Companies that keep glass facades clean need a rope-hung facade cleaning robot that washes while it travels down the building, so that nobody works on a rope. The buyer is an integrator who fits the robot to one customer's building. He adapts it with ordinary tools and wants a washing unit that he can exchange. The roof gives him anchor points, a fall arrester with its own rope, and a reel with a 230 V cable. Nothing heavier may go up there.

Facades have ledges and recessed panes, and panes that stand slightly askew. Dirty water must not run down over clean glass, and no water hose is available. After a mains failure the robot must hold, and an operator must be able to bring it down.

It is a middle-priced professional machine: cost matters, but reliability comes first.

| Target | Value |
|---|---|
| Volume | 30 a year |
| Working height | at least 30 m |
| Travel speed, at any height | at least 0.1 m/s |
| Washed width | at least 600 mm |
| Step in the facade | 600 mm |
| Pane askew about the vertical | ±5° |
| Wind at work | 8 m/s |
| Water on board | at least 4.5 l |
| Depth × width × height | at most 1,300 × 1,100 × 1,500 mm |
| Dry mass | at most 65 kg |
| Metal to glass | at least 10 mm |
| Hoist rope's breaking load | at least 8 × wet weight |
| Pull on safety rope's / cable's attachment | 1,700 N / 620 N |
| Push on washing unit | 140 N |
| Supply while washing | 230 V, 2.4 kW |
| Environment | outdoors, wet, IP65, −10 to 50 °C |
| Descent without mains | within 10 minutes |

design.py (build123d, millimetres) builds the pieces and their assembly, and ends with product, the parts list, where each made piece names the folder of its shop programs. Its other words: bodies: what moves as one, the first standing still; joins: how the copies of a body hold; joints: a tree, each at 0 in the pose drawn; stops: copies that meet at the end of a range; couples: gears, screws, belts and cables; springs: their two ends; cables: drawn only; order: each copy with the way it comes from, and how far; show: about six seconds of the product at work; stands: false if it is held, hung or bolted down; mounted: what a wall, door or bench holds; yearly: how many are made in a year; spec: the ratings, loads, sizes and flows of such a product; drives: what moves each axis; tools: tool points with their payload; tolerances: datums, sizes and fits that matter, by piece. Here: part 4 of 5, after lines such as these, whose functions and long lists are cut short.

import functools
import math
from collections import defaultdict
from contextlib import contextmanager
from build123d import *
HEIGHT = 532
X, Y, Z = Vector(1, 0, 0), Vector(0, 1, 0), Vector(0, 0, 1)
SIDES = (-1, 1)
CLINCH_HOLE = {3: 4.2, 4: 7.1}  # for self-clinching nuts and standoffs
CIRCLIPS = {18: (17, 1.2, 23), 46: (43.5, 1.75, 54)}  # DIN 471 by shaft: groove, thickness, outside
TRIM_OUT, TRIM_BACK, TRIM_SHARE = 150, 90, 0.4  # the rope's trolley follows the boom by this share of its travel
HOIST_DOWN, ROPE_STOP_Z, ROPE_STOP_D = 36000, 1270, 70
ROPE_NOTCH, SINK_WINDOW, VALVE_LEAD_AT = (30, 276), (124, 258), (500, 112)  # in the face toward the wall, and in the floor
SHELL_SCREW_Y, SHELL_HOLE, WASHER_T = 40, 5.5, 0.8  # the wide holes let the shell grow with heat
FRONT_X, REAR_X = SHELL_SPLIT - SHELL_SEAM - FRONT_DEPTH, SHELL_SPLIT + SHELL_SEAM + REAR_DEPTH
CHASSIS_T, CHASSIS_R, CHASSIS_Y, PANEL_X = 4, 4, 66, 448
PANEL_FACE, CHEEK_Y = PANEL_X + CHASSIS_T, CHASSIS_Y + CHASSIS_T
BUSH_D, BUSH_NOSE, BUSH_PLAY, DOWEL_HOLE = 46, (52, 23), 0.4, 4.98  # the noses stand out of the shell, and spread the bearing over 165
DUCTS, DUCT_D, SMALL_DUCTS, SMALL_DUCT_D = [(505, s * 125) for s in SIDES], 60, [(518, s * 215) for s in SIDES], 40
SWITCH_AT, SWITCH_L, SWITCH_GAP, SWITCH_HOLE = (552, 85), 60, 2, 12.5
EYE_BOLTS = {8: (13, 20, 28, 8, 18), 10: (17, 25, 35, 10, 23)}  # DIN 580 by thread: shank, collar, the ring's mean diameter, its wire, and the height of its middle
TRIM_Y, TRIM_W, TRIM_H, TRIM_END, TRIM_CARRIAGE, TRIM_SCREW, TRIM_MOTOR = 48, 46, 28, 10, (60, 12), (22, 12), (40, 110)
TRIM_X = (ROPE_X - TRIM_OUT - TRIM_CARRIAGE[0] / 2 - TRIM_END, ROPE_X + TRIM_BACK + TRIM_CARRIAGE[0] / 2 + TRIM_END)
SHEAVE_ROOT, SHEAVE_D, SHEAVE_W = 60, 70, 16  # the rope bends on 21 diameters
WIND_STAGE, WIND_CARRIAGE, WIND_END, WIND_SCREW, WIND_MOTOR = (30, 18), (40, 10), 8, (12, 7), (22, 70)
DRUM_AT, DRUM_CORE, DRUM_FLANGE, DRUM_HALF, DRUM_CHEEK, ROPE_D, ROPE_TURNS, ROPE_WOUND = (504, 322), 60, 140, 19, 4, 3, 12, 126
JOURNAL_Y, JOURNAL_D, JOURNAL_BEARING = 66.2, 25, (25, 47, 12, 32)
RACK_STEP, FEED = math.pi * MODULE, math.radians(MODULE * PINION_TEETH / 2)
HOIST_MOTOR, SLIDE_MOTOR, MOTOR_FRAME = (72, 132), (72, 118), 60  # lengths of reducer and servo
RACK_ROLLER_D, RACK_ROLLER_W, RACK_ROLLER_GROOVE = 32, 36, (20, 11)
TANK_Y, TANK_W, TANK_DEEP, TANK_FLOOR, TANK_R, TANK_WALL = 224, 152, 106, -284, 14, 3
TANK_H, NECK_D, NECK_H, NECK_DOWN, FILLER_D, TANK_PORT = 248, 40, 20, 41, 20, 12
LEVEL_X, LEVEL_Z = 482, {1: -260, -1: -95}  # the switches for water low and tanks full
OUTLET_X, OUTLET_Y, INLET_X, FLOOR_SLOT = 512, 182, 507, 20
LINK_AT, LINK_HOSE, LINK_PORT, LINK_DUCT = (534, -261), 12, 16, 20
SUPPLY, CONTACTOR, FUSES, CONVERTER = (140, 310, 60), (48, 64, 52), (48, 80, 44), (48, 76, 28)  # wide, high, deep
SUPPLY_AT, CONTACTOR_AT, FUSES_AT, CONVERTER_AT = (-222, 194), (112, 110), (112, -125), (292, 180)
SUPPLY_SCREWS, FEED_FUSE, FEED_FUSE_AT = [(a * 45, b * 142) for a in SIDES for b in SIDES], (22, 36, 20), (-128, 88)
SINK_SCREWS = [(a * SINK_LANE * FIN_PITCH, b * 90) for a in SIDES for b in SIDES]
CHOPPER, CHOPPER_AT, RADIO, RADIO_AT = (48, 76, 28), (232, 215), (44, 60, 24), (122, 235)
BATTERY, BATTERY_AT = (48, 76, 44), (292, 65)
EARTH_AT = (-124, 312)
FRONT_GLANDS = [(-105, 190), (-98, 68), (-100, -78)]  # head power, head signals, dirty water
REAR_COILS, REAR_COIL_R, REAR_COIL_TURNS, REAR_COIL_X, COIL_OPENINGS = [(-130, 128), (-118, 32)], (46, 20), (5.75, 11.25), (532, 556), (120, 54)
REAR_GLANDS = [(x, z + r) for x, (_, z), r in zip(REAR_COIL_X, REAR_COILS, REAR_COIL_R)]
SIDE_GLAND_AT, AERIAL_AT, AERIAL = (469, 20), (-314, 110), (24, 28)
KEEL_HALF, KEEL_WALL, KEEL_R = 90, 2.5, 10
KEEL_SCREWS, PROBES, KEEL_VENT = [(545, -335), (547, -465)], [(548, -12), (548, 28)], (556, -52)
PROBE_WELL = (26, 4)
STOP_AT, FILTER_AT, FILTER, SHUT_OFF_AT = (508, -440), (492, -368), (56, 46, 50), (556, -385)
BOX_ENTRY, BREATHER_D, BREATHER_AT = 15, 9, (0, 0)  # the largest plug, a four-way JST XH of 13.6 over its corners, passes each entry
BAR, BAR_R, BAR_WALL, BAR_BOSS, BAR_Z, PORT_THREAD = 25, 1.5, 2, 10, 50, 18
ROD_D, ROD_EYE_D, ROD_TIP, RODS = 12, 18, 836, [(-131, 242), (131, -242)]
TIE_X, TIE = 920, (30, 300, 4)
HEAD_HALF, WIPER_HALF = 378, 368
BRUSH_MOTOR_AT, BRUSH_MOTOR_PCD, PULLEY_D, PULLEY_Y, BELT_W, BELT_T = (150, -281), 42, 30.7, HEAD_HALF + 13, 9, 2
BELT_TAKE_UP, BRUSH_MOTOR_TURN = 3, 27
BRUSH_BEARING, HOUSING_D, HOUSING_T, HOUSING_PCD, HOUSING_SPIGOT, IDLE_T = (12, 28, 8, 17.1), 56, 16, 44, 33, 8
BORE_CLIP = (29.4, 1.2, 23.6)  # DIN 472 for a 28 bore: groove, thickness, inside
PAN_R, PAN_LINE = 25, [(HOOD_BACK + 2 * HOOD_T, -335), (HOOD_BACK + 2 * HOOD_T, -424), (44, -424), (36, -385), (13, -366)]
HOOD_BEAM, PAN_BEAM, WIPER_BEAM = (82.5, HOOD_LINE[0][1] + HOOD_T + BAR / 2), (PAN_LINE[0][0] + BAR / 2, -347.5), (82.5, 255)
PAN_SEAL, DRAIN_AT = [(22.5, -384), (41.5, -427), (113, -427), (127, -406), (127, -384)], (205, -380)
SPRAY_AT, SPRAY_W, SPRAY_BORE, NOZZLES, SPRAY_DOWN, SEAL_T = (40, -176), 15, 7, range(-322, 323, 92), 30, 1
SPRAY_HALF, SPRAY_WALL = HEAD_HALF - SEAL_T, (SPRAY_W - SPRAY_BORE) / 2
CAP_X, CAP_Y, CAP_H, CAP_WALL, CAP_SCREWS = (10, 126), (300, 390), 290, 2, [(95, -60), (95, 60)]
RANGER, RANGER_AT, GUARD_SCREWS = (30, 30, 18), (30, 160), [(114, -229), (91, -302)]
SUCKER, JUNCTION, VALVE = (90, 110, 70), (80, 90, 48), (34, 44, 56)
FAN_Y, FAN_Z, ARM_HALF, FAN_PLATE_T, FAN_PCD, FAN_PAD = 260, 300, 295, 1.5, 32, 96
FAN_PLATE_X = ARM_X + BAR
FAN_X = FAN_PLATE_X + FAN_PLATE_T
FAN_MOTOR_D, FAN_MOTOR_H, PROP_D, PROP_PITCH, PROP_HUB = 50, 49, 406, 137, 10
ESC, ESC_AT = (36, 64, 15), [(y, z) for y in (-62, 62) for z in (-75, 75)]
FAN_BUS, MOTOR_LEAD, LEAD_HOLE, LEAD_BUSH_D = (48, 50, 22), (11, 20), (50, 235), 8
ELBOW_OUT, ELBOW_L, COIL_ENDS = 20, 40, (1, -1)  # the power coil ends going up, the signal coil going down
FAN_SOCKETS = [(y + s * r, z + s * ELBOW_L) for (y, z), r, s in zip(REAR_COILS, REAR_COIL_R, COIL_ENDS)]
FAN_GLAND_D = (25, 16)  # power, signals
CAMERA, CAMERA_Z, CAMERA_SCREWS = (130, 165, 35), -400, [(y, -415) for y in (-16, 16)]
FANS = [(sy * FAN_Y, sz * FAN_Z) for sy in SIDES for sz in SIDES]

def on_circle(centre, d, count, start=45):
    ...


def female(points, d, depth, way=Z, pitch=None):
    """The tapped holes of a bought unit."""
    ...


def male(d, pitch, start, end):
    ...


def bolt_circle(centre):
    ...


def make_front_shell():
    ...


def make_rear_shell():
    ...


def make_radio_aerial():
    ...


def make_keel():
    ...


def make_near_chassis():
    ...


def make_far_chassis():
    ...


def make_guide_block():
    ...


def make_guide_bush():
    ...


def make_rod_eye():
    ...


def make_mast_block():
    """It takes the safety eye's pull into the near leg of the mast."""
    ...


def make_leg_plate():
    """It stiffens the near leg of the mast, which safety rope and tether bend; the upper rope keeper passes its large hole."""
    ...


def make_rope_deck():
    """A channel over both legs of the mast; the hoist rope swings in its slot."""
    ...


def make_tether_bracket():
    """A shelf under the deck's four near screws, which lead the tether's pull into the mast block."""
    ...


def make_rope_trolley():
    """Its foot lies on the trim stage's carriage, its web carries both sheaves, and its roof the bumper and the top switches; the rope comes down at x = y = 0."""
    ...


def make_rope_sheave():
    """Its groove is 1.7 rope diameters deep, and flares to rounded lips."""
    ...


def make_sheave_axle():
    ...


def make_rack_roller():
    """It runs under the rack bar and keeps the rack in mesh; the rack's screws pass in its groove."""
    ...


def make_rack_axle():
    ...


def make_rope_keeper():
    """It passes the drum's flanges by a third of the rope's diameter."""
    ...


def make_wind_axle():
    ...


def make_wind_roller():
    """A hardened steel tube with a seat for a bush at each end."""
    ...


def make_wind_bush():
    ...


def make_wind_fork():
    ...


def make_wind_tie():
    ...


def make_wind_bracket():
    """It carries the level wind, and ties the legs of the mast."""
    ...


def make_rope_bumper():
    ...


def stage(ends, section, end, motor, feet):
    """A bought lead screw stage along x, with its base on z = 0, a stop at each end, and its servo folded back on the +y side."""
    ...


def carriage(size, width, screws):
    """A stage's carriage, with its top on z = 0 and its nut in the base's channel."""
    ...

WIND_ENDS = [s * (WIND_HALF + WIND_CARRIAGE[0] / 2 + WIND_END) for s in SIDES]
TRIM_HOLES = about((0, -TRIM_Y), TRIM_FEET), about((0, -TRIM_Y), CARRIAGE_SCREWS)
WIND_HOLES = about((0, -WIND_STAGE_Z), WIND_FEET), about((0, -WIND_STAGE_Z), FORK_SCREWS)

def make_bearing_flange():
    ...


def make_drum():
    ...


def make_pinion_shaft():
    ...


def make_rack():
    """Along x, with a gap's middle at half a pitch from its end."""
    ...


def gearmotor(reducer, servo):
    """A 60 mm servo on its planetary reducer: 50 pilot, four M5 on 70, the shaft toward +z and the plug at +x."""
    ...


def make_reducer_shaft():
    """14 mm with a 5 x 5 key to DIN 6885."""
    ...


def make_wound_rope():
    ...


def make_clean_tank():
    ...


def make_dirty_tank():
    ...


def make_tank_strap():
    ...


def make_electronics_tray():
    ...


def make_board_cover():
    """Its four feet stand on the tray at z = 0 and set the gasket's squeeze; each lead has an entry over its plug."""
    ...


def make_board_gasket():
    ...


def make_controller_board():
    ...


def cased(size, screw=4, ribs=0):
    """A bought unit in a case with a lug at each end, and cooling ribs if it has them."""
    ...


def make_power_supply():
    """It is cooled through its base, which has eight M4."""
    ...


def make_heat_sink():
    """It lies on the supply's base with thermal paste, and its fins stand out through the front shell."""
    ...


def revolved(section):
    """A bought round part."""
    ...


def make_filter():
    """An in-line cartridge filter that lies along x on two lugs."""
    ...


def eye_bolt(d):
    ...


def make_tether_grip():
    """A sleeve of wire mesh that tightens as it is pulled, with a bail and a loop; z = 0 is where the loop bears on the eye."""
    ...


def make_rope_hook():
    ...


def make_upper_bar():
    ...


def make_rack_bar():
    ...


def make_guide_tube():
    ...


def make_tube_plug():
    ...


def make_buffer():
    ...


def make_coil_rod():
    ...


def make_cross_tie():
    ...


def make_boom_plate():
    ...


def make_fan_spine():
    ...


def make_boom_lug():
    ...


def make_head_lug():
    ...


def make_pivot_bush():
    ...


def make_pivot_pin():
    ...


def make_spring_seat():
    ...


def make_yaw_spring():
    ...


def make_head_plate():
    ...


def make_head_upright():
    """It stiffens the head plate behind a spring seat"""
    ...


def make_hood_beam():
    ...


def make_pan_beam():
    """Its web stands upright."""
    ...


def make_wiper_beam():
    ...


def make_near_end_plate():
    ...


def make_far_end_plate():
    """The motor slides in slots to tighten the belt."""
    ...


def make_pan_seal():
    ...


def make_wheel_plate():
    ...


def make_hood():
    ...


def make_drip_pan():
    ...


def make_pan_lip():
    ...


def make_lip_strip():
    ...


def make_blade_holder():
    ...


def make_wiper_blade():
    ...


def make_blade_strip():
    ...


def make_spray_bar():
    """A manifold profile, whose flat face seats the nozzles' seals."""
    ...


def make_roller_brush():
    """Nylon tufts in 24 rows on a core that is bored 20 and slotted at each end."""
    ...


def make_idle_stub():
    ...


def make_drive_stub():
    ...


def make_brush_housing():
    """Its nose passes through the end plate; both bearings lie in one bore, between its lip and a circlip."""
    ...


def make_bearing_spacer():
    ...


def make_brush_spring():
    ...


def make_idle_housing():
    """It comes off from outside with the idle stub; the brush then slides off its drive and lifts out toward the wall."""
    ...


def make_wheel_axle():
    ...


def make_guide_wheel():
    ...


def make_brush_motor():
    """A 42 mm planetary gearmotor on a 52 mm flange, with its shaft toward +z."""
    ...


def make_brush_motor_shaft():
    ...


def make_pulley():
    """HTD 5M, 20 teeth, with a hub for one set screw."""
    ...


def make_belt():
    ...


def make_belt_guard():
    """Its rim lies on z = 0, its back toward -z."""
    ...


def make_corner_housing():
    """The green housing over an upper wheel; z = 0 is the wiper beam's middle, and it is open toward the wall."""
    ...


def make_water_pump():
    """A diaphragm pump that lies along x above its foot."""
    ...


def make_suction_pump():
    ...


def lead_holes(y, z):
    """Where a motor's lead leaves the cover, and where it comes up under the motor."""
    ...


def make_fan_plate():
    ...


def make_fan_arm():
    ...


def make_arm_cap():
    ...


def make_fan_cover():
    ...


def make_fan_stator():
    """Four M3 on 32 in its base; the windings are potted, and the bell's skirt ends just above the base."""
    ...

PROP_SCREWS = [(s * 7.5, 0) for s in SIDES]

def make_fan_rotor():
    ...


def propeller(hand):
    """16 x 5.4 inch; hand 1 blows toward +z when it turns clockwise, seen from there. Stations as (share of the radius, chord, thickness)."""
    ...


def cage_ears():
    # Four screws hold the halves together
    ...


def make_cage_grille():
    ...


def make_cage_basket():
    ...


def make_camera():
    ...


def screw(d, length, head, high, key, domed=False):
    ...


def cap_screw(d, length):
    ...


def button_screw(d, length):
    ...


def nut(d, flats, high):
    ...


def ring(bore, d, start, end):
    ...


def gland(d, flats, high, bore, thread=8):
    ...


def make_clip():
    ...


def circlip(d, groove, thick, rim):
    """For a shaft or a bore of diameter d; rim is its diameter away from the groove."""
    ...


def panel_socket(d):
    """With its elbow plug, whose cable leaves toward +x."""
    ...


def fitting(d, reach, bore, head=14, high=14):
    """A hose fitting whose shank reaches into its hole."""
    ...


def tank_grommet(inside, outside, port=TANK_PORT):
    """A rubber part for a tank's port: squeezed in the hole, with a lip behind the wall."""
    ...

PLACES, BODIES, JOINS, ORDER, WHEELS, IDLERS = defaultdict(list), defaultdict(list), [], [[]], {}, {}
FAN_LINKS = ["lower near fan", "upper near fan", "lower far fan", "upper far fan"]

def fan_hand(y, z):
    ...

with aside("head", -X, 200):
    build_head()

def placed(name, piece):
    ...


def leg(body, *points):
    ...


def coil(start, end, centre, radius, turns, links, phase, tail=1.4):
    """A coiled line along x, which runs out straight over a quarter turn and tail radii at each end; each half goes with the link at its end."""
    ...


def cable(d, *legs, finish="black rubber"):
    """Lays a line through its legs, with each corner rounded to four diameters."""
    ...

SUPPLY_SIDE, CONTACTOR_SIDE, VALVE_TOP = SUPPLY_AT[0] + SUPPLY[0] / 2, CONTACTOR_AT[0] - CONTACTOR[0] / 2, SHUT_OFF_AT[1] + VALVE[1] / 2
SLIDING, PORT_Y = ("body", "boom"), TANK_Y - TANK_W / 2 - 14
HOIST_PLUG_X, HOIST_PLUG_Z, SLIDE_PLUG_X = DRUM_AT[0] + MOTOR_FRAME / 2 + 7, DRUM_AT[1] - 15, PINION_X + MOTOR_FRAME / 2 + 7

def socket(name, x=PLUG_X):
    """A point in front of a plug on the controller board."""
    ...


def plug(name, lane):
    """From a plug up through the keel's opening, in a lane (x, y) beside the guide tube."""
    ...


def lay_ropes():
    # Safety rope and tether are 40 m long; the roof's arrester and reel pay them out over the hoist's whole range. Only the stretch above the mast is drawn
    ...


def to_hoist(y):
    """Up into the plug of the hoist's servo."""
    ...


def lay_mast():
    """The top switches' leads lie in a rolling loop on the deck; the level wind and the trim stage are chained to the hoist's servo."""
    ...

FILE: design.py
def lay_body():
    cable(3, leg("body", (470, SUPPLY_SIDE, 332), (470, EARTH_AT[0], 332), (PANEL_FACE + 1.5, EARTH_AT[0], EARTH_AT[1] + 4.5)), finish="green plastic")
    for z, y, finish in ((128, 112, "red plastic"), (118, 124, "black rubber")):
        cable(8, leg("body", (486, SUPPLY_SIDE, z), (486, CONTACTOR_SIDE, z)), finish=finish)
        cable(8, leg("body", (486, y, CONTACTOR_AT[1] - CONTACTOR[1] / 2), (486, y, -85)), finish=finish)
    cable(7, leg("body", (496, 130, -100), (551, 132, -100), (551, 132, 150)), to_hoist(211))
    cable(7, leg("body", (496, 97, -115), (522, 97, -115), (522, -90, -115), (SLIDE_PLUG_X, -122, -90), (SLIDE_PLUG_X, -122, 6), (SLIDE_PLUG_X, -186, 6)))
    feed = FEED_FUSE_AT
    cable(4, leg("body", (465, SUPPLY_SIDE, feed[1]), (465, feed[0] - FEED_FUSE[0] / 2, feed[1])), finish="red plastic")
    cable(4, leg("body", (PANEL_FACE + FEED_FUSE[2], *feed), (514, *feed), (514, -95, 118), (514, CONVERTER_AT[0], 118), (514, *CONVERTER_AT), (PANEL_FACE + CONVERTER[2], *CONVERTER_AT)))
    y, z = BATTERY_AT
    inboard = y - BATTERY[0] / 2
    cable(4, leg("body", (466, y + 16, CONVERTER_AT[1] - CONVERTER[1] / 2), (466, y + 16, z + BATTERY[1] / 2)))
    # The hoist's 24 V, for its logic and its brake, goes by the stop button's third contact
    feed_in, feed_out = [leg("body", (STOP_AT[0] + s * 6, KEEL_HALF - 32, STOP_AT[1]), (STOP_AT[0] + s * 6, 42, STOP_AT[1])) for s in (-1, 1)]
    cable(4, feed_in, leg("body", (487, 45, -378), (487, 45, -250), (507, 45, -212), (507, 89, -212), (545, 120, -170), (545, 120, -63), (478, 215, z + 20), (478, inboard, z + 20)))
    cable(4, feed_out, leg("body", (521, 48, -381), (521, 48, -250), (528, 48, -223), (528, 75, -223), (545, 108, -170), (545, 108, 150)), to_hoist(189))
    cable(4, plug("supply", (514, -48)), leg("body", (514, -48, -175), (524, -48, -137), (524, 80, -137), (540, 100, -137), (540, 140, -120), (540, 140, -20), (478, 215, z - 20), (478, inboard, z - 20)))
    cable(4, plug("hoist", (514, 48)), leg("body", (514, 48, -215), (514, 92, -215), (560, 110, -170), (560, 110, 150)), to_hoist(202))
    cable(4, plug("slide", (506, -40)), leg("body", (506, -40, -140), (506, -90, -140), (SLIDE_PLUG_X, -136, -140), (SLIDE_PLUG_X, -136, -8), (SLIDE_PLUG_X, -186, -8)))
    cable(4, leg("body", socket("stop"), socket("stop", STOP_AT[0]), (STOP_AT[0], KEEL_HALF - 32, STOP_AT[1] - 4)))
    cable(4, leg("body", (STOP_AT[0], KEEL_HALF - 32, STOP_AT[1] + 4), (STOP_AT[0], 40, STOP_AT[1] + 4), (490, 52, -380), (490, 52, -160), (505, 52, -142), (505, 84, -142), (540, 102, -110), (540, 102, 102), (504, 102, 102)))
    tail = BAR / 2 + TIE[2] + SWITCH_GAP + SWITCH_L
    cable(3, plug("home switch", (514, 34)), leg("body", (514, 34, -131), (514, 80, -131), (SWITCH_AT[0], 94, -100), (SWITCH_AT[0], 94, SWITCH_AT[1]), (SWITCH_AT[0], tail, SWITCH_AT[1])))
    cable(7, leg("body", (PANEL_FACE + CHOPPER[2], 221, 250)), to_hoist(221), finish="red plastic")
    cable(4, plug("radio", (520, 56)), leg("body", (520, 56, -206), (520, 80, -206), (503, 143, -165), (503, 143, 195), (503, *RADIO_AT), (PANEL_FACE + RADIO[2], *RADIO_AT)))
    y, z = AERIAL_AT
    cable(2, leg("body", (FRONT_X, y, z), (PANEL_X - 2, y, z), (PANEL_X - 2, y - 20, z), (521, y - 20, z), (521, RADIO_AT[0], z), (521, RADIO_AT[0], 250), (PANEL_FACE + RADIO[2], RADIO_AT[0], 250)))
    cable(3, plug("clean level", (507, 42)), leg("body", (507, 42, -220), (507, 100, -220), (LEVEL_X, 112, LEVEL_Z[1]), (LEVEL_X, PORT_Y, LEVEL_Z[1])))
    cable(3, plug("dirty level", (498, -44)), leg("body", (498, -44, -125), (498, -85, -125), (LEVEL_X, -115, LEVEL_Z[-1]), (LEVEL_X, -PORT_Y, LEVEL_Z[-1])))
    cable(3, plug("valve", (500, 34)), leg("body", (500, 34, -245), (511, 34, -226), (511, 88, -226), (*VALVE_LEAD_AT, -250), (*VALVE_LEAD_AT, -315),
                                           (SHUT_OFF_AT[0], VALVE_LEAD_AT[1], -330), (SHUT_OFF_AT[0], VALVE_LEAD_AT[1], VALVE_TOP)))
    for (x, y), name in zip(PROBES, ("probe 1", "probe 2")):
        cable(3, leg("body", socket(name), socket(name, 510), (510, y, -495), (x, y, -495), (x, y, PROBE_WELL[1] + 18 - HEIGHT)))


def rear_coil(k):
    """From its gland over the top of the first turn, through the rear shell, to its elbow plug."""
    (y, z), r, start, end, s = REAR_COILS[k], REAR_COIL_R[k], REAR_COIL_X[k], FAN_PLATE_X - ELBOW_OUT, COIL_ENDS[k]
    return [("body", Vector(start, y, z + r), -Y), *coil(start, end, (y, z), r, REAR_COIL_TURNS[k], SLIDING, 0, 0)[1:-1], ("boom", Vector(end, y + s * r, z), Z * s)]


def lay_coils():
    # Over the stroke the power coil, 81 when solid, is 119 to 719 long, and the signal coil, 56 when solid, 95 to 695. Their turns really share the travel evenly
    (power, signal, dirty), (fan_power, fan_signal) = FRONT_GLANDS, REAR_GLANDS
    cable(8, leg("body", (484, 88, -125), (484, 40, -125), (484, 40, 40), (502, 40, 80), (502, 40, 142), (502, power[0], 142), (502, *power), (425, *power), (382, -121, 214)),
          coil(364, 200, RODS[0], 30, 4, SLIDING, 290, 1.6),
          leg("head", (125, -145, 272), (125, -150, 150)))
    cable(5, plug("head", (498, -30)),
          leg("body", (498, -30, -150), (472, -48, -100), (472, -48, 60), (499, -48, 76), (499, -48, 108), (499, signal[0], 108), (499, *signal), (415, *signal), (397, -90, 58)),
          coil(385, 220, (-78, 42), 20, 6.5, SLIDING, 128),
          leg("head", (182, -90, 58), (172, -120, 110), (147, -120, 110)))
    cable(14, leg("body", (496, 116, -150), (519, 116, -120), (519, 116, -10), (fan_power[0], 162, 50), (fan_power[0], 162, fan_power[1])), rear_coil(0))
    cable(5, plug("fans", (522, -34)), leg("body", (522, -34, -170), (fan_signal[0], -34, -110), (fan_signal[0], -34, fan_signal[1])), rear_coil(1))
    side = SIDE_GLAND_AT[0]
    cable(5, plug("camera", (490, -50)),
          leg("body", (490, -50, -135), (490, -100, -135), (463, -128, -135), (463, -128, SIDE_GLAND_AT[1]), (side, -310, SIDE_GLAND_AT[1]), (side, -392, SIDE_GLAND_AT[1]), (500, -380, -140), (595, -362, -265)),
          coil(958, 998, (-58, -222), 20, 4, ("boom", "boom"), 90, 0),  # the slack for the stroke back
          leg("boom", (998, -70, -270), (992, -50, CAMERA_Z + CAMERA[1] / 2)))
    cable(8, leg("head", (118, 85, -75), (118, 50, -75), (180, 40, -90), (180, -85, -79)),
          coil(230, 372, (-74, -55), 27, 3.5, SLIDING[::-1], 245, 1.8),
          leg("body", (388, -85, -79), (422, *dirty), (INLET_X, *dirty), (INLET_X, -PORT_Y, dirty[1])))
    cable(8, leg("body", (449, 116, -368), (420, 116, -368), (420, 125, -274)),
          coil(368, 225, RODS[1], 32, 3.5, SLIDING, 260),
          leg("head", (175, 125, -274), (180, -90, -294), (150, -120, -294), (150, -150, -294)))


def lay_water():
    """The link runs straight across from tank to tank; the clean tank feeds the filter through the shut-off valve."""
    x, z = SHUT_OFF_AT
    cable(LINK_HOSE, leg("body", *[(LINK_AT[0], s * PORT_Y, LINK_AT[1]) for s in SIDES]))
    cable(8, leg("body", (OUTLET_X, OUTLET_Y, TANK_FLOOR - 14), (OUTLET_X, OUTLET_Y, -340), (x, OUTLET_Y, z), (x, KEEL_HALF + VALVE[2], z)))
    cable(8, leg("body", (x - VALVE[0] / 2, 116, FILTER_AT[1] - 5), (FILTER_AT[0] + 43, 116, FILTER_AT[1] - 5)))


def lay_head():
    cable(8, leg("head", (150, -172, -263.5), (150, -172, -200), (140, -150, -130), (140, -150, -87)))
    cable(8, leg("head", (130, -167, -65), (130, -HEAD_HALF - 38, -65), (130, -HEAD_HALF - 38, SPRAY_AT[1]), (90, -HEAD_HALF - 12, SPRAY_AT[1]), (SPRAY_AT[0] + 8, -HEAD_HALF - 12, SPRAY_AT[1])))
    cable(8, leg("head", (82, DRAIN_AT[0], PAN_LINE[1][1] + 6), (96, *DRAIN_AT), (170, *DRAIN_AT), (170, DRAIN_AT[0], -170), (118, 160, -130), (118, 160, -85)))
    cable(4, leg("head", (125, -160, 60), (125, -160, -43)))
    cable(5, leg("head", (135, -175, 80), (135, -215, 80), (148, -260, -120), (148, -260, -269.5)))
    cable(5, leg("head", (115, -110, 60), (115, -110, -70), (115, -60, -100), (115, 60, -100), (115, 100, -110), (115, 100, -85)))
    cable(6, leg("head", (135, -120, 60), (135, -120, -60), (140, -60, -125), (140, 140, -200), (BRUSH_MOTOR_AT[0], 185, BRUSH_MOTOR_AT[1]), (BRUSH_MOTOR_AT[0], HEAD_HALF - 150, BRUSH_MOTOR_AT[1])))
    for s in SIDES:
        inlet = (s * (CAP_Y[0] + 30), WIPER_BEAM[1] - 80)
        cable(3, leg("head", (110, -120 - 10 * s, 150), (110, -120 - 10 * s, 200), (110, s * 270, 200), (142, s * 290, inlet[1]), (142, *inlet), (RANGER_AT[0] + 40, *inlet), (RANGER_AT[0] + 15, s * (WIPER_HALF - 10), RANGER_AT[1])))


def lay_fans():
    level = FAN_X + 9
    (y, z), signal = FAN_SOCKETS
    for k in range(4):
        at, to = z + 6 * (k - 1.5), 6 * k - 10
        cable(5, leg("boom", (FAN_PLATE_X + 12, y, at), (level + 7, y + 16, at - 4), (level + 7, to, at - 34), (level + 7, to, FAN_BUS[1] / 2)), finish="red plastic" if k % 2 else "black rubber")
    y, z = signal
    cable(4, leg("boom", (FAN_PLATE_X + 12, y, z), (level + 10, y + 12, z), (level + 8, -70, 0), (level + 8, -FAN_BUS[0] / 2, 0)))
    for (y, z), fan in zip(ESC_AT, FANS):
        sy, sz = math.copysign(1, y), math.copysign(1, z)
        out, back = lead_holes(*fan)
        cable(5, leg("boom", (level, sy * FAN_BUS[0] / 2, sz * 12), (level, y - sy * 12, sz * 12), (level, y - sy * 12, z - sz * ESC[1] / 2)))
        cable(5, leg("boom", (level, y - sy * 12, z + sz * ESC[1] / 2), (level - 2, out[0], out[1] - sz * 58), (level + 6, out[0], out[1] - sz * 36), (level + 6, *out), (FAN_PLATE_X - 18, *out),
                     (FAN_PLATE_X - 18, back[0] - sy * 30, back[1] - sz * 10), (FAN_PLATE_X - 18, *back), (FAN_X, *back)))


for lay in (lay_ropes, lay_mast, lay_body, lay_coils, lay_water, lay_head, lay_fans):
    lay()


def working(beat, seconds, washed, **move):
    fans = {link: -fan_hand(*fan) * 1080 * beat for fan, link in zip(FANS, FAN_LINKS)}
    if "pinion" in move:
        out = FEED * move["pinion"]
        move |= {"trim": round(TRIM_SHARE * out), "rack roller": round(-math.degrees(2 * out / RACK_ROLLER_D))}
    if "drum" in move:
        turn = round(move["drum"] * ROPE_WOUND / (SHEAVE_ROOT + ROPE_D))
        move |= {"level wind": round(2 * DRUM_HALF / ROPE_TURNS * move["drum"] / 360, 1), "front sheave": -turn, "rear sheave": turn}
    return {"move": {**move, **fans, "brush motor": -1080 * washed, **dict.fromkeys(WHEELS, 384 * washed)}, "seconds": seconds}


HOIST_UNIT = "48 V 400 W servo gearmotor, 100 N m peak, 3000 rpm, with driver (limit input, 24 V input for logic and brake), absolute encoder, brake 1.3 N m and 80:1 planetary reducer, IP65"
SLIDE_UNIT = "48 V 200 W servo gearmotor, 30 N m peak, 3000 rpm, with driver, absolute encoder, brake 0.8 N m and 25:1 planetary reducer, IP65"
TRIM_UNIT = "covered ball screw stage, 240 stroke, 5 lead, with 48 V 100 W servo, CAN driver, absolute encoder and brake, IP65"
WIND_UNIT = "covered lead screw stage, 35 stroke, 2 lead, with 48 V 20 W geared servo, CAN driver and absolute encoder, IP65"
BRUSH_UNIT = "48 V 100 W brushless motor, 3000 rpm, with driver, Hall encoder and 10:1 planetary reducer, IP67"
FAN_UNIT = "48 V 400 W outrunner motor 4222, 150 rpm/V, potted windings, coated magnets, two sealed stainless bearings, IP67"

if __name__ == "__main__":
    assembly = Compound(children=[
        *placed("Front shell", make_front_shell()),  # Front shell
        *placed("Rear shell", make_rear_shell()),  # Rear shell
        *placed("Keel", make_keel()),  # Keel
        *placed("Near chassis", make_near_chassis()),  # Near chassis
        *placed("Far chassis", make_far_chassis()),  # Far chassis
        *placed("Guide block", make_guide_block()),  # Guide block
        *placed("Mast block", make_mast_block()),  # Mast block
        *placed("Leg plate", make_leg_plate()),  # Leg plate
        *placed("Guide bush", make_guide_bush()),  # Guide bush
        *placed("Rod eye", make_rod_eye()),  # Rod eye
        *placed("Rope deck", make_rope_deck()),  # Rope deck
        *placed("Tether bracket", make_tether_bracket()),  # Tether bracket
        *placed("Rope trolley", make_rope_trolley()),  # Rope trolley
        *placed("Rope sheave", make_rope_sheave()),  # Rope sheave
        *placed("Sheave axle", make_sheave_axle()),  # Sheave axle
        *placed("Rope bumper", make_rope_bumper()),  # Rope bumper
        *placed("Rope keeper", make_rope_keeper()),  # Rope keeper
        *placed("Wind bracket", make_wind_bracket()),  # Wind bracket
        *placed("Wind fork", make_wind_fork()),  # Wind fork
        *placed("Wind tie", make_wind_tie()),  # Wind tie
        *placed("Wind axle", make_wind_axle()),  # Wind axle
        *placed("Wind roller", make_wind_roller()),  # Wind roller
        *placed("Wind bush", make_wind_bush()),  # Wind bush
        *placed("Rack roller", make_rack_roller()),  # Rack roller
        *placed("Rack axle", make_rack_axle()),  # Rack axle
        *placed("Heat sink", make_heat_sink()),  # Heat sink
        *placed("Bearing flange", make_bearing_flange()),  # Bearing flange
        *placed("Drum", make_drum()),  # Drum
        *placed("Pinion shaft", make_pinion_shaft()),  # Pinion shaft
        *placed("Rack", make_rack()),  # Rack
        *placed("Clean tank", make_clean_tank()),  # Clean tank
        *placed("Dirty tank", make_dirty_tank()),  # Dirty tank
        *placed("Tank strap", make_tank_strap()),  # Tank strap
        *placed("Electronics tray", make_electronics_tray()),  # Electronics tray
        *placed("Controller board", make_controller_board()),  # Controller board
        *placed("Board cover", make_board_cover()),  # Board cover
        *placed("Board gasket", make_board_gasket()),  # Board gasket
        *placed("Upper bar", make_upper_bar()),  # Upper bar
        *placed("Rack bar", make_rack_bar()),  # Rack bar
        *placed("Guide tube", make_guide_tube()),  # Guide tube
        *placed("Tube plug", make_tube_plug()),  # Tube plug
        *placed("Buffer", make_buffer()),  # Buffer
        *placed("Coil rod", make_coil_rod()),  # Coil rod
        *placed("Cross tie", make_cross_tie()),  # Cross tie
        *placed("Boom plate", make_boom_plate()),  # Boom plate
        *placed("Fan spine", make_fan_spine()),  # Fan spine
        *placed("Boom lug", make_boom_lug()),  # Boom lug
        *placed("Head lug", make_head_lug()),  # Head lug
        *placed("Pivot bush", make_pivot_bush()),  # Pivot bush
        *placed("Pivot pin", make_pivot_pin()),  # Pivot pin
        *placed("Spring seat", make_spring_seat()),  # Spring seat
        *placed("Yaw spring", make_yaw_spring()),  # Yaw spring
        *placed("Head plate", make_head_plate()),  # Head plate
        *placed("Head upright", make_head_upright()),  # Head upright
        *placed("Hood beam", make_hood_beam()),  # Hood beam
        *placed("Pan beam", make_pan_beam()),  # Pan beam
        *placed("Wiper beam", make_wiper_beam()),  # Wiper beam
        *placed("Near end plate", make_near_end_plate()),  # Near end plate
        *placed("Far end plate", make_far_end_plate()),  # Far end plate
        *placed("Wheel plate", make_wheel_plate()),  # Wheel plate
        *placed("Hood", make_hood()),  # Hood
        *placed("Drip pan", make_drip_pan()),  # Drip pan
        *placed("Pan seal", make_pan_seal()),  # Pan seal
        *placed("Pan lip", make_pan_lip()),  # Pan lip
        *placed("Lip strip", make_lip_strip()),  # Lip strip
        *placed("Blade holder", make_blade_holder()),  # Blade holder
        *placed("Wiper blade", make_wiper_blade()),  # Wiper blade
        *placed("Blade strip", make_blade_strip()),  # Blade strip
        *placed("Spray bar", make_spray_bar()),  # Spray bar
        *placed("Idle stub", make_idle_stub()),  # Idle stub
        *placed("Drive stub", make_drive_stub()),  # Drive stub
        *placed("Bearing spacer", make_bearing_spacer()),  # Bearing spacer
        *placed("Brush spring", make_brush_spring()),  # Brush spring
        *placed("Brush housing", make_brush_housing()),  # Brush housing
        *placed("Idle housing", make_idle_housing()),  # Idle housing
        *placed("Wheel axle", make_wheel_axle()),  # Wheel axle
        *placed("Belt guard", make_belt_guard()),  # Belt guard
        *placed("Corner housing", make_corner_housing()),  # Corner housing
        *placed("Fan plate", make_fan_plate()),  # Fan plate
        *placed("Fan arm", make_fan_arm()),  # Fan arm
        *placed("Fan cover", make_fan_cover()),  # Fan cover
        *placed("Cage basket", make_cage_basket()),  # Cage basket
        *placed("Cage grille", make_cage_grille()),  # Cage grille
        *placed("Hoist gearmotor", gearmotor(*HOIST_MOTOR)),  # Hoist gearmotor
        *placed("Hoist gearmotor shaft", make_reducer_shaft()),  # Hoist gearmotor shaft
        *placed("Slide gearmotor", gearmotor(*SLIDE_MOTOR)),  # Slide gearmotor
        *placed("Slide gearmotor shaft", make_reducer_shaft()),  # Slide gearmotor shaft
        *placed("Trim stage", stage(TRIM_X, (TRIM_W, TRIM_H), TRIM_END, TRIM_MOTOR, TRIM_HOLES[0])),  # Trim stage
        *placed("Trim carriage", carriage(TRIM_CARRIAGE, TRIM_W, TRIM_HOLES[1])),  # Trim carriage
        *placed("Wind stage", stage(WIND_ENDS, WIND_STAGE, WIND_END, WIND_MOTOR, WIND_HOLES[0])),  # Wind stage
        *placed("Wind carriage", carriage(WIND_CARRIAGE, WIND_STAGE[0], WIND_HOLES[1])),  # Wind carriage
        *placed("Shaft bearing inner ring", ring(JOURNAL_BEARING[0], JOURNAL_BEARING[3], 0, JOURNAL_BEARING[2])),  # Shaft bearing inner ring
        *placed("Shaft bearing outer ring", ring(JOURNAL_BEARING[3] + 0.1, JOURNAL_BEARING[1], 0, JOURNAL_BEARING[2])),  # Shaft bearing outer ring
        *placed("Brush bearing inner ring", ring(BRUSH_BEARING[0], BRUSH_BEARING[3], 0, BRUSH_BEARING[2])),  # Brush bearing inner ring
        *placed("Brush bearing outer ring", ring(BRUSH_BEARING[3] + 0.1, BRUSH_BEARING[1], 0, BRUSH_BEARING[2])),  # Brush bearing outer ring
        *placed("Wound hoist rope", make_wound_rope()),  # Wound hoist rope
        *placed("Rope hook", make_rope_hook()),  # Rope hook
        *placed("Rope stop", revolved([(ROPE_D / 2, 0), (ROPE_STOP_D / 2, 0), (ROPE_STOP_D / 2, 2), (7, 5), (7, 22), (ROPE_D / 2, 22)])),  # Rope stop
        *placed("Mains plug", revolved([(0, 0), (8, 0), (10, 16), (17, 24), (19, 60), (21, 60), (21, 85), (0, 85)])),  # Mains plug
        *placed("Safety eye, thread lock", eye_bolt(10)),  # Safety eye, thread lock
        *placed("Tether eye", eye_bolt(8)),  # Tether eye
        *placed("Tether grip", make_tether_grip()),  # Tether grip
        *placed("Limit switch", ring(0, 12, -SWITCH_L, 0)),  # Limit switch
        *placed("Top switch", ring(0, 12, -SWITCH_L, 0)),  # Top switch
        *placed("Switch nut", nut(12, 18, 6)),  # Switch nut
        *placed("Power supply", make_power_supply()),  # Power supply
        *placed("Converter fuse", cased(FEED_FUSE)),  # Converter fuse
        *placed("Contactor", cased(CONTACTOR)),  # Contactor
        *placed("Fuse block", cased(FUSES)),  # Fuse block
        *placed("Converter", cased(CONVERTER, ribs=5)),  # Converter
        *placed("Brake chopper", cased(CHOPPER, ribs=5)),  # Brake chopper
        *placed("Radio modem", cased(RADIO)),  # Radio modem
        *placed("Radio aerial", make_radio_aerial()),  # Radio aerial
        *placed("Buffer battery", cased(BATTERY)),  # Buffer battery
        *placed("Stop button", revolved([(0, -32), (9.5, -32), (9.5, -12), (11, -12), (11, 0), (14.5, 0), (14.5, 10), (18, 12), (18, 18), (12, 22), (0, 23)])),  # Stop button
        *placed("Stop button nut", nut(22, 27, 5)),  # Stop button nut
        *placed("Ultrasonic probe", revolved([(0, -18), (8, -18), (8, 0), (10, 0), (9.5, 2), (0, 2)])),  # Ultrasonic probe
        *placed("Wall sensor", cased(RANGER)),  # Wall sensor
        *placed("Obstacle camera", make_camera()),  # Obstacle camera
        *placed("Water filter", make_filter()),  # Water filter
        *placed("Shut-off valve", cased(VALVE)),  # Shut-off valve
        *placed("Tank cap", revolved([(NECK_D / 2 - 0.5, -14), (23, -14), (23, 0), (21, 2), (0, 2), (0, 0), (NECK_D / 2 - 0.5, 0)])),  # Tank cap
        *placed("Hose fitting", tank_grommet([(4, -7)], [(7.5, 0), (7.5, 12), (6, 14), (4, 14)])),  # Hose fitting
        *placed("Link fitting", tank_grommet([(6, -7)], [(9.5, 0), (9.5, 12), (8, 14), (6, 14)], LINK_PORT)),  # Link fitting
        *placed("Pan outlet", fitting(12, 8, 8, 17)),  # Pan outlet
        *placed("Drain plug", tank_grommet([(0, -7)], [(7.5, 0), (7.5, 3), (4, 5), (4, 28), (7, 32), (7, 36), (0, 36)])),  # Drain plug
        *placed("Level switch", tank_grommet([(0, -14), (4, -10), (4, -7)], [(8, 0), (8, 4), (6, 5), (6, 14), (0, 14)])),  # Level switch

        *placed("Spray seal", ring(8.3, 13, 0, SEAL_T)),  # Spray seal
        *placed("Spray inlet", revolved([(2.5, -12), (4, -12), (4, 0), (8, 0), (8, 15), (0, 15), (0, 10), (2.5, 10)])),  # Spray inlet
        *placed("Spray plug", revolved([(0, -12), (4, -12), (4, 0), (7, 0), (7, 4), (0, 4)])),  # Spray plug
        *placed("Spray nozzle", fitting(4, SPRAY_WALL, 0.8, 7, 7)),  # Spray nozzle
        *placed("Water pump", make_water_pump()),  # Water pump
        *placed("Suction pump", make_suction_pump()),  # Suction pump
        *placed("Water valve", cased(VALVE)),  # Water valve
        *placed("Head junction", cased(JUNCTION)),  # Head junction
        *placed("Roller brush", make_roller_brush()),  # Roller brush
        *placed("Guide wheel", make_guide_wheel()),  # Guide wheel
        *placed("Brush gearmotor", make_brush_motor()),  # Brush gearmotor
        *placed("Brush gearmotor shaft", make_brush_motor_shaft()),  # Brush gearmotor shaft
        *placed("Brush pulley", make_pulley()),  # Brush pulley
        *placed("Brush belt", make_belt()),  # Brush belt
        *placed("Fan motor", make_fan_stator()),  # Fan motor
        *placed("Fan motor rotor", make_fan_rotor()),  # Fan motor rotor
        *placed("Propeller CW", propeller(1)),  # Propeller CW
        *placed("Propeller CCW", propeller(-1)),  # Propeller CCW
        *placed("Speed controller", cased(ESC, 3, 6)),  # Speed controller
        *placed("Fan bus", cased(FAN_BUS, 3)),  # Fan bus
        *placed("Power socket", panel_socket(FAN_GLAND_D[0])),  # Power socket
        *placed("Coil socket", panel_socket(FAN_GLAND_D[1])),  # Coil socket
        *placed("Cable gland M25", gland(25, 29, 32, 15, 10)),  # Cable gland M25
        *placed("Cable gland M16", gland(16, 19, 25, 10)),  # Cable gland M16
        *placed("Cable gland M12", gland(12, 15, 22, 6.5)),  # Cable gland M12
        *placed("Gland nut M25", nut(25, 32, 5)),  # Gland nut M25
        *placed("Gland nut M16", nut(16, 22, 5)),  # Gland nut M16
        *placed("Gland nut M12", nut(12, 15, 5)),  # Gland nut M12
        *placed("Duct bush", fitting(DUCT_D + 1.4, 5, DUCT_D - 5, DUCT_D + 7, 2.5)),  # Duct bush
        *placed("Small duct bush", fitting(SMALL_DUCT_D + 1.2, 5, SMALL_DUCT_D - 5, SMALL_DUCT_D + 7, 2.5)),  # Small duct bush
        *placed("Link bush", fitting(LINK_DUCT + 0.8, 5, LINK_HOSE + 2, LINK_DUCT + 5, 2.5)),  # Link bush
        *placed("Arm cap", make_arm_cap()),  # Arm cap
        *placed("Entry grommet", fitting(BOX_ENTRY + 0.6, 4, 5, BOX_ENTRY + 3, 2.5)),  # Entry grommet
        *placed("Breather", revolved([(0, -4), (BREATHER_D / 2 + 0.3, -4), (BREATHER_D / 2 + 0.3, 0), (6.5, 0), (6, 4), (0, 4)])),  # Breather
        *placed("Lead bush", fitting(LEAD_BUSH_D + 0.3, FAN_PLATE_T, 5.6, 11, 2.5)),  # Lead bush
        *placed("Earth stud", ring(0, 4, 0, 12)),  # Earth stud
        *placed("Earth lug", ring(4.3, 9, 0, 0.8)),  # Earth lug
        *placed("Earth nut", nut(4, 7, 5)),  # Earth nut
        *placed("Shell standoff", ring(4, CLINCH_HOLE[4], 0, 8)),  # Shell standoff
        *placed("Board standoff", ring(3, CLINCH_HOLE[3], 0, 10)),  # Board standoff
        *placed("Clinch nut M3", revolved([(1.5, -0.9), (CLINCH_HOLE[3] / 2, -0.9), (CLINCH_HOLE[3] / 2, 0), (3.15, 0), (3.15, 1.5), (1.5, 1.5)])),  # Clinch nut M3
        *placed("Washer M4", ring(4.3, 9, 0, WASHER_T)),  # Washer M4
        *placed("Dowel 5x12", ring(0, 5, 0, 12)),  # Dowel 5x12
        *placed("Spring pin 4x40", ring(2.4, 4.03, 0, 40)),  # Spring pin 4x40
        *placed("Pivot clip", make_clip()),  # Pivot clip
        *placed("Circlip 18", circlip(ROD_EYE_D, *CIRCLIPS[ROD_EYE_D])),  # Circlip 18
        *placed("Circlip 28", circlip(BRUSH_BEARING[1], *BORE_CLIP)),  # Circlip 28
        *placed("Circlip 46", circlip(BUSH_D, *CIRCLIPS[BUSH_D])),  # Circlip 46
        *placed("Set screw M4x6, thread lock", ring(0, 4, -6, 0)),  # Set screw M4x6, thread lock
        *placed("Lock nut M5", nut(5, 8, 6.2)),  # Lock nut M5
        *placed("Lock nut M8", nut(8, 13, 9.2)),  # Lock nut M8
        *placed("Tapping screw", screw(3.5, 9.5, 6.6, 2.9, 2)),  # Tapping screw
        *placed("Button screw M3x6, locking patch", button_screw(3, 6)),  # Button screw M3x6, locking patch
        *placed("Button screw M4x6, locking patch", button_screw(4, 6)),  # Button screw M4x6, locking patch
        *placed("Button screw M4x10, locking patch", button_screw(4, 10)),  # Button screw M4x10, locking patch
        *placed("Button screw M4x12, locking patch", button_screw(4, 12)),  # Button screw M4x12, locking patch
        *placed("Screw M3x8, thread lock", cap_screw(3, 8)),  # Screw M3x8, thread lock
        *placed("Screw M3x16, thread lock", cap_screw(3, 16)),  # Screw M3x16, thread lock
        *placed("Screw M3x35, thread lock", cap_screw(3, 35)),  # Screw M3x35, thread lock
        *placed("Screw M4x40, locking patch", cap_screw(4, 40)),  # Screw M4x40, locking patch
        *placed("Screw M4x20, locking patch", cap_screw(4, 20)),  # Screw M4x20, locking patch
        *placed("Screw M5x12, thread lock", cap_screw(5, 12)),  # Screw M5x12, thread lock
        *placed("Screw M5x16, thread lock", cap_screw(5, 16)),  # Screw M5x16, thread lock
        *placed("Screw M5x20, thread lock", cap_screw(5, 20)),  # Screw M5x20, thread lock
        *placed("Screw M5x25, thread lock", cap_screw(5, 25)),  # Screw M5x25, thread lock
        *placed("Screw M5x35, thread lock", cap_screw(5, 35)),  # Screw M5x35, thread lock
        *placed("Screw M5x45", cap_screw(5, 45)),  # Screw M5x45
        *placed("Screw M6x16, thread lock", cap_screw(6, 16)),  # Screw M6x16, thread lock
        *placed("Screw M6x20, thread lock", cap_screw(6, 20)),  # Screw M6x20, thread lock
        *placed("Screw M8x20, thread lock", cap_screw(8, 20)),  # Screw M8x20, thread lock
    ])

product = {
    "name": "Rope-hung facade cleaning robot",
    "yearly": 30,
    "stands": False,
    "mounted": ["Rope hook-1", "Rope hook-2", "Rope stop-1", "Mains plug-1"],  # the stop is clamped on the hoist rope, not held by the building
    "pieces": {
        "Front shell": {"folder": "front_shell", "material": "ASA", "finish": "white plastic"},
        "Rear shell": {"folder": "rear_shell", "material": "ASA", "finish": "white plastic"},
        "Keel": {"folder": "keel", "material": "PA12", "finish": "#c3bfdc paint"},
        "Near chassis": {"folder": "near_chassis", "material": "aluminium 5052-H32", "finish": "aluminium"},
        "Far chassis": {"folder": "far_chassis", "material": "aluminium 5052-H32", "finish": "aluminium"},
        "Guide block": {"folder": "guide_block", "material": "aluminium 6061-T6", "finish": "aluminium"},
        "Mast block": {"folder": "mast_block", "material": "aluminium 6061-T6", "finish": "aluminium"},
        "Leg plate": {"folder": "leg_plate", "material": "aluminium 6061-T6", "finish": "aluminium"},
        "Guide bush": {"folder": "guide_bush", "material": "acetal (POM)", "finish": "black plastic"},
        "Rod eye": {"folder": "rod_eye", "material": "acetal (POM)", "finish": "black plastic"},
        "Rope deck": {"folder": "rope_deck", "material": "aluminium 5052-H32", "finish": "dark grey paint"},
        "Tether bracket": {"folder": "tether_bracket", "material": "aluminium 5052-H32", "finish": "dark grey paint"},
        "Rope trolley": {"folder": "rope_trolley", "material": "aluminium 5052-H32", "finish": "dark grey paint"},
        "Rope sheave": {"folder": "rope_sheave", "material": "acetal (POM)", "finish": "black plastic"},
        "Sheave axle": {"folder": "sheave_axle", "material": "stainless steel 303", "finish": "stainless steel"},
        "Rope bumper": {"folder": "rope_bumper", "material": "rubber EPDM", "finish": "black rubber"},
        "Rope keeper": {"folder": "rope_keeper", "material": "aluminium 6061-T6", "finish": "aluminium"},
        "Wind bracket": {"folder": "wind_bracket", "material": "aluminium 5052-H32", "finish": "aluminium"},
        "Wind fork": {"folder": "wind_fork", "material": "aluminium 6061-T6", "finish": "aluminium"},
        "Wind tie": {"folder": "wind_tie", "material": "aluminium 6061-T6", "finish": "aluminium"},
        "Wind axle": {"folder": "wind_axle", "material": "stainless steel 303", "finish": "stainless steel"},
        "Wind roller": {"folder": "wind_roller", "material": "stainless steel 420", "finish": "stainless steel"},
        "Wind bush": {"folder": "wind_bush", "material": "acetal (POM)", "finish": "black plastic"},
        "Rack roller": {"folder": "rack_roller", "material": "acetal (POM)", "finish": "black plastic"},
        "Rack axle": {"folder": "rack_axle", "material": "stainless steel 303", "finish": "stainless steel"},
        "Heat sink": {"folder": "heat_sink", "material": "aluminium 6063-T6", "finish": "aluminium"},
        "Bearing flange": {"folder": "bearing_flange", "material": "aluminium 6061-T6", "finish": "aluminium"},
        "Drum": {"folder": "drum", "material": "aluminium 7075-T6", "finish": "aluminium"},
        "Pinion shaft": {"folder": "pinion_shaft", "material": "stainless steel 303", "finish": "stainless steel"},
        "Rack": {"folder": "rack", "material": "aluminium 7075-T6", "finish": "aluminium"},
        "Clean tank": {"folder": "clean_tank", "material": "HDPE", "finish": "white plastic"},
        "Dirty tank": {"folder": "dirty_tank", "material": "HDPE", "finish": "white plastic"},
        "Tank strap": {"folder": "tank_strap", "material": "aluminium 5052-H32", "finish": "aluminium"},
        "Electronics tray": {"folder": "electronics_tray", "material": "aluminium 5052-H32", "finish": "aluminium"},
        "Controller board": {"folder": "controller_board", "material": "FR4", "finish": "green"},
        "Board cover": {"folder": "board_cover", "material": "PA12", "finish": "dark grey paint"},
        "Board gasket": {"folder": "board_gasket", "material": "foam", "finish": "black rubber"},
        "Upper bar": {"folder": "upper_bar", "material": "aluminium 6063-T6", "finish": "aluminium"},
        "Rack bar": {"folder": "rack_bar", "material": "aluminium 6063-T6", "finish": "aluminium"},
        "Guide tube": {"folder": "guide_tube", "material": "aluminium 6061-T6", "finish": "aluminium"},
        "Tube plug": {"folder": "tube_plug", "material": "aluminium 6061-T6", "finish": "aluminium"},
        "Buffer": {"folder": "buffer", "material": "rubber EPDM", "finish": "black rubber"},
        "Coil rod": {"folder": "coil_rod", "material": "aluminium 7075-T6", "finish": "aluminium"},
        "Cross tie": {"folder": "cross_tie", "material": "aluminium 6061-T6", "finish": "aluminium"},
        "Boom plate": {"folder": "boom_plate", "material": "aluminium 6061-T6", "finish": "aluminium"},
        "Fan spine": {"folder": "fan_spine", "material": "aluminium 6061-T6", "finish": "aluminium"},
        "Boom lug": {"folder": "boom_lug", "material": "aluminium 6061-T6", "finish": "aluminium"},
        "Head lug": {"folder": "head_lug", "material": "aluminium 6061-T6", "finish": "aluminium"},
        "Pivot bush": {"folder": "pivot_bush", "material": "acetal (POM)", "finish": "black plastic"},
        "Pivot pin": {"folder": "pivot_pin", "material": "stainless steel 303", "finish": "stainless steel"},
        "Spring seat": {"folder": "spring_seat", "material": "acetal (POM)", "finish": "black plastic"},
        "Yaw spring": {"folder": "yaw_spring", "material": "stainless steel 304", "finish": "stainless steel"},
        "Head plate": {"folder": "head_plate", "material": "aluminium 6061-T6", "finish": "#4a4643 paint"},
        "Head upright": {"folder": "head_upright", "material": "aluminium 6063-T6", "finish": "#57524d paint"},
        "Hood beam": {"folder": "hood_beam", "material": "aluminium 6063-T6", "finish": "#57524d paint"},
        "Pan beam": {"folder": "pan_beam", "material": "aluminium 6063-T6", "finish": "#57524d paint"},
        "Wiper beam": {"folder": "wiper_beam", "material": "aluminium 6063-T6", "finish": "#57524d paint"},
        "Near end plate": {"folder": "near_end_plate", "material": "aluminium 6061-T6", "finish": "aluminium"},
        "Far end plate": {"folder": "far_end_plate", "material": "aluminium 6061-T6", "finish": "aluminium"},
        "Wheel plate": {"folder": "wheel_plate", "material": "aluminium 6061-T6", "finish": "aluminium"},
        "Hood": {"folder": "hood", "material": "aluminium 5052-H32", "finish": "#3a3735 paint"},
        "Drip pan": {"folder": "drip_pan", "material": "aluminium 5052-H32", "finish": "#55504b paint"},
        "Pan seal": {"folder": "pan_seal", "material": "foam", "finish": "black rubber"},
        "Pan lip": {"folder": "pan_lip", "material": "rubber EPDM", "finish": "black rubber"},
        "Lip strip": {"folder": "lip_strip", "material": "aluminium 6061-T6", "finish": "aluminium"},
        "Blade holder": {"folder": "blade_holder", "material": "aluminium 5052-H32", "finish": "#3a3735 paint"},
        "Wiper blade": {"folder": "wiper_blade", "material": "rubber EPDM", "finish": "black rubber"},
        "Blade strip": {"folder": "blade_strip", "material": "aluminium 6061-T6", "finish": "aluminium"},
        "Spray bar": {"folder": "spray_bar", "material": "aluminium 6063-T6", "finish": "aluminium"},
        "Idle stub": {"folder": "idle_stub", "material": "stainless steel 303", "finish": "stainless steel"},
        "Drive stub": {"folder": "drive_stub", "material": "stainless steel 303", "finish": "stainless steel"},
        "Bearing spacer": {"folder": "bearing_spacer", "material": "stainless steel 303", "finish": "stainless steel"},
        "Brush spring": {"folder": "brush_spring", "material": "stainless steel 304", "finish": "stainless steel"},
        "Brush housing": {"folder": "brush_housing", "material": "aluminium 6061-T6", "finish": "aluminium"},
        "Idle housing": {"folder": "idle_housing", "material": "aluminium 6061-T6", "finish": "aluminium"},
        "Wheel axle": {"folder": "wheel_axle", "material": "stainless steel 303", "finish": "stainless steel"},
        "Belt guard": {"folder": "belt_guard", "material": "PA12", "finish": "dark grey paint"},
        "Corner housing": {"folder": "corner_housing", "material": "PA12", "finish": "#8fd930 paint"},
        "Fan plate": {"folder": "fan_plate", "material": "aluminium 5052-H32", "finish": "dark grey paint"},
        "Fan arm": {"folder": "fan_arm", "material": "aluminium 6063-T6", "finish": "dark grey paint"},
        "Fan cover": {"folder": "fan_cover", "material": "ASA", "finish": "white plastic"},
        "Cage basket": {"bought": "welded wire rear guard for a 16 inch fan, 440 rim, 3.5 mm spokes, coated steel", "finish": "#8a8c92 paint", "grams": 500, "threads": female(cage_ears(), 3, 4)},
        "Cage grille": {"bought": "welded wire front guard for a 16 inch fan, 440 rim, coated steel", "finish": "#8a8c92 paint", "grams": 250},
        "Hoist gearmotor": {"bought": HOIST_UNIT, "finish": "black paint", "grams": 3000, "threads": female(bolt_circle((0, 0)), 5, 10, -Z)},
        "Hoist gearmotor shaft": {"bought": HOIST_UNIT, "finish": "steel", "grams": 90},
        "Slide gearmotor": {"bought": SLIDE_UNIT, "finish": "black paint", "grams": 2400, "threads": female(bolt_circle((0, 0)), 5, 10, -Z)},
        "Slide gearmotor shaft": {"bought": SLIDE_UNIT, "finish": "steel", "grams": 90},
        "Trim stage": {"bought": TRIM_UNIT, "finish": "black paint", "grams": 1450, "threads": female(TRIM_HOLES[0], 4, 10)},
        "Trim carriage": {"bought": TRIM_UNIT, "finish": "black paint", "grams": 150, "threads": female(TRIM_HOLES[1], 4, 8, -Z)},
        "Wind stage": {"bought": WIND_UNIT, "finish": "black paint", "grams": 300, "threads": female(WIND_HOLES[0], 4, 8)},
        "Wind carriage": {"bought": WIND_UNIT, "finish": "black paint", "grams": 45, "threads": female(WIND_HOLES[1], 4, 8, -Z)},
        # All ball bearings are stainless, with two lip seals.
        "Shaft bearing inner ring": {"bought": "BEARING 6005", "finish": "stainless steel"},
        "Shaft bearing outer ring": {"bought": "BEARING 6005", "finish": "stainless steel"},
        "Brush bearing inner ring": {"bought": "BEARING 6001", "finish": "stainless steel"},
        "Brush bearing outer ring": {"bought": "BEARING 6001", "finish": "stainless steel"},
        "Wound hoist rope": {"bought": "3 mm 7x19 galvanised wire rope, grade 1960, 38 m, 6.3 kN", "finish": "zinc steel", "grams": 1300},
        "Rope hook": {"bought": "stainless rope hook with swaged end, 12 kN", "finish": "stainless steel", "grams": 90},
        "Rope stop": {"bought": "clamp-on stop disc for 3 mm rope, stainless, with a ring magnet", "finish": "stainless steel", "grams": 130},
        "Mains plug": {"bought": "mains plug 230 V 16 A with earth and 30 mA RCD, IP67", "finish": "black plastic", "grams": 90},
        "Safety eye, thread lock": {"bought": "eye bolt DIN 580 M10, stainless", "finish": "stainless steel", "grams": 100, "threads": male(10, 1.5, 0, -EYE_BOLTS[10][0])},
        "Tether eye": {"bought": "eye bolt DIN 580 M8, stainless", "finish": "stainless steel", "grams": 50, "threads": male(8, 1.25, 0, -EYE_BOLTS[8][0])},
        "Tether grip": {"bought": "stainless wire mesh support grip for 9 to 12 mm cable, with quick link, 2 kN", "finish": "stainless steel", "grams": 45},
        "Limit switch": {"bought": "inductive switch M12x1, 4 mm on all metals, 24 V NPN, IP67", "finish": "stainless steel", "grams": 30, "threads": male(12, 1, 0, -SWITCH_L)},
        "Top switch": {"bought": "magnetic switch M12x1, 90 mm range, NC contact 24 V 0.5 A, IP67", "finish": "stainless steel", "grams": 30, "threads": male(12, 1, 0, -SWITCH_L)},
        "Switch nut": {"bought": "ISO4035 M12x1", "finish": "stainless steel"},
        "Power supply": {"bought": "conduction-cooled power supply 230 V to 48 V 2500 W, 96 % efficient, with mains fuse, potted, IP65", "finish": "aluminium", "grams": 3500, "threads": female(SUPPLY_SCREWS + SINK_SCREWS, 4, 8)},
        "Converter fuse": {"bought": "sealed fuse holder 58 V with a 3 A fuse", "finish": "black plastic", "grams": 25},
        "Contactor": {"bought": "sealed two-pole DC contactor 48 V 100 A, 24 V 2 W coil", "finish": "black plastic", "grams": 220},
        "Fuse block": {"bought": "sealed fuse block 58 V: 2 x 30 A fans, 15 A hoist, 10 A slide, 10 A head", "finish": "black plastic", "grams": 160},
        "Converter": {"bought": "potted converter 48 V to 24 V 2 A, fused, IP67", "finish": "aluminium", "grams": 150},
        "Brake chopper": {"bought": "potted braking chopper 48 V 100 W, IP67", "finish": "aluminium", "grams": 170},
        "Radio modem": {"bought": "radio modem for the console, 24 V 2 W with CAN, IP67", "finish": "black plastic", "grams": 80},
        "Radio aerial": {"bought": "stub aerial with self-adhesive sealing foot and coaxial lead, IP67", "finish": "black plastic", "grams": 12},
        "Buffer battery": {"bought": "buffer module 24 V 2 A with a 0.6 Ah LiFePO4 battery, charger, protection and thermistor, potted, IP67", "finish": "black plastic", "grams": 250},
        "Stop button": {"bought": "emergency stop button 22 mm, three NC contacts, IP67", "finish": "red plastic", "grams": 45, "threads": male(22, 1, 0, -12)},
        "Stop button nut": {"bought": "ring nut M22x1", "finish": "black plastic", "grams": 3, "threads": female([(0, 0, 0)], 22, 5, pitch=1)},
        "Ultrasonic probe": {"bought": "ultrasonic distance sensor 5 V, M16x1.5 body, IP67", "finish": "black plastic", "grams": 15, "threads": male(16, 1.5, 0, -18)},
        "Wall sensor": {"bought": "laser distance sensor 24 V, IP67", "finish": "black plastic", "grams": 35},
        "Obstacle camera": {"bought": "downward depth camera 24 V 5 W with CAN, IP67", "finish": "#8f8ca6 paint", "grams": 420, "threads": female([(y, z - CAMERA_Z) for y, z in CAMERA_SCREWS], 5, 10, -Z)},
        "Water filter": {"bought": "in-line water filter with a 20 um cartridge, 8 mm ports", "finish": "black plastic", "grams": 130},
        "Shut-off valve": {"bought": "direct-acting solenoid valve 24 V 5 W for water, normally shut, 8 mm ports, IP65", "finish": "black plastic", "grams": 140},
        "Tank cap": {"bought": "vented push-on tank cap 40 mm, EPDM", "finish": "black rubber", "grams": 11},
        "Hose fitting": {"bought": "8 mm hose fitting in a 12 mm EPDM grommet", "finish": "black rubber", "grams": 5},
        "Link fitting": {"bought": "12 mm hose fitting in a 16 mm EPDM grommet", "finish": "black rubber", "grams": 7},
        "Pan outlet": {"bought": "bulkhead fitting M12x1.5 with seal, for 8 mm hose", "finish": "black plastic", "grams": 4, "threads": male(12, 1.5, 0, -8)},
        "Drain plug": {"bought": "12 mm EPDM drain plug with a pull stem", "finish": "black rubber", "grams": 4},
        "Level switch": {"bought": "optical level switch 24 V NPN in a 12 mm EPDM grommet", "finish": "black rubber", "grams": 8},
        "Spray seal": {"bought": "bonded seal M8, stainless and EPDM", "finish": "stainless steel", "grams": 0.6},
        "Spray inlet": {"bought": "banjo push-in fitting M8x1 with seals, for 8 mm hose", "finish": "stainless steel", "grams": 15, "threads": male(8, 1, 0, -12)},
        "Spray plug": {"bought": "screw plug M8x1 with seal", "finish": "stainless steel", "grams": 8, "threads": male(8, 1, 0, -12)},
        "Spray nozzle": {"bought": "flat fan nozzle M4 with captive seal, 120 degrees, 0.075 l/min at 3 bar", "finish": "stainless steel", "grams": 2, "threads": male(4, 0.7, 0, -SPRAY_WALL)},
        "Water pump": {"bought": "diaphragm pump 24 V 30 W, 1 l/min, bypass at 3 bar, suppressed, self-priming, IP66", "finish": "#7d2a33 paint", "grams": 620},
        "Suction pump": {"bought": "wet suction pump 24 V 60 W, brushless, self-priming, IP66", "finish": "#38332f plastic", "grams": 680},
        "Water valve": {"bought": "solenoid valve 24 V 5 W, normally shut, 8 mm ports, IP65", "finish": "black plastic", "grams": 120},
        "Head junction": {"bought": "CAN input and output module, 48 V in, 24 V 5 A out, IP67", "finish": "#57504c plastic", "grams": 260},
        "Roller brush": {"bought": "nylon roller brush 120 x 720", "finish": "#2e2c2c plastic", "material": "PA6", "grams": 1300},
        "Guide wheel": {"bought": "polyurethane wheel 50 x 20 with plain bore 8", "finish": "dark grey plastic", "grams": 42},
        "Brush gearmotor": {"bought": BRUSH_UNIT, "finish": "#55303a paint", "grams": 1050, "threads": female(on_circle((0, 0), BRUSH_MOTOR_PCD, 4, -BRUSH_MOTOR_TURN), 4, 10, -Z)},
        "Brush gearmotor shaft": {"bought": BRUSH_UNIT, "finish": "steel", "grams": 35},
        "Brush pulley": {"bought": "toothed pulley HTD 5M, 20 teeth, bore 12", "finish": "aluminium", "grams": 30, "threads": female([(12, 0, 16)], 4, 6, -X)},
        "Brush belt": {"bought": "toothed belt HTD 300-5M-9", "finish": "black rubber", "material": "rubber", "grams": 12},
        "Fan motor": {"bought": FAN_UNIT, "finish": "black paint", "grams": 210, "threads": female(on_circle((0, 0), FAN_PCD, 4, 0), 3, 10)},
        "Fan motor rotor": {"bought": FAN_UNIT, "finish": "black paint", "grams": 100, "threads": female([(*p, FAN_MOTOR_H) for p in PROP_SCREWS], 3, 8, -Z)},
        "Propeller CW": {"bought": "carbon propeller 16 x 5.4, clockwise", "finish": "dark grey plastic", "grams": 32},
        "Propeller CCW": {"bought": "carbon propeller 16 x 5.4, anticlockwise", "finish": "dark grey plastic", "grams": 32},
        "Speed controller": {"bought": "potted reversing speed controller 48 V, 20 A to the motor, input limited to 11 A, with CAN", "finish": "black paint", "grams": 70},
        "Fan bus": {"bought": "potted terminal block for two 48 V 35 A circuits and CAN", "finish": "black plastic", "grams": 70},
        "Power socket": {"bought": "keyed four-pole panel socket with elbow plug M25, 35 A a pole, IP67", "finish": "black plastic", "grams": 70, "threads": male(25, 1.5, 0, -12)},
        "Coil socket": {"bought": "keyed four-pole panel socket with elbow plug M16, 5 A, IP67", "finish": "black plastic", "grams": 30, "threads": male(16, 1.5, 0, -12)},
        "Cable gland M25": {"bought": "cable gland M25x1.5 for 11 to 17 mm, IP68", "finish": "black plastic", "grams": 18, "threads": male(25, 1.5, 0, -10)},
        "Cable gland M16": {"bought": "GLAND M16", "finish": "black plastic"},
        "Cable gland M12": {"bought": "GLAND M12", "finish": "black plastic"},
        "Gland nut M25": {"bought": "gland lock nut M25x1.5", "finish": "black plastic", "grams": 3, "threads": female([(0, 0, 0)], 25, 5, pitch=1.5)},
        "Gland nut M16": {"bought": "gland lock nut M16x1.5", "finish": "black plastic", "grams": 2, "threads": female([(0, 0, 0)], 16, 5, pitch=1.5)},
        "Gland nut M12": {"bought": "gland lock nut M12x1.5", "finish": "black plastic", "grams": 1, "threads": female([(0, 0, 0)], 12, 5, pitch=1.5)},
        "Duct bush": {"bought": "EPDM cable grommet for a 60 mm hole", "finish": "black rubber", "grams": 5},
        "Small duct bush": {"bought": "EPDM cable grommet for a 40 mm hole", "finish": "black rubber", "grams": 3},
        "Link bush": {"bought": "EPDM cable grommet for a 20 mm hole", "finish": "black rubber", "grams": 2},
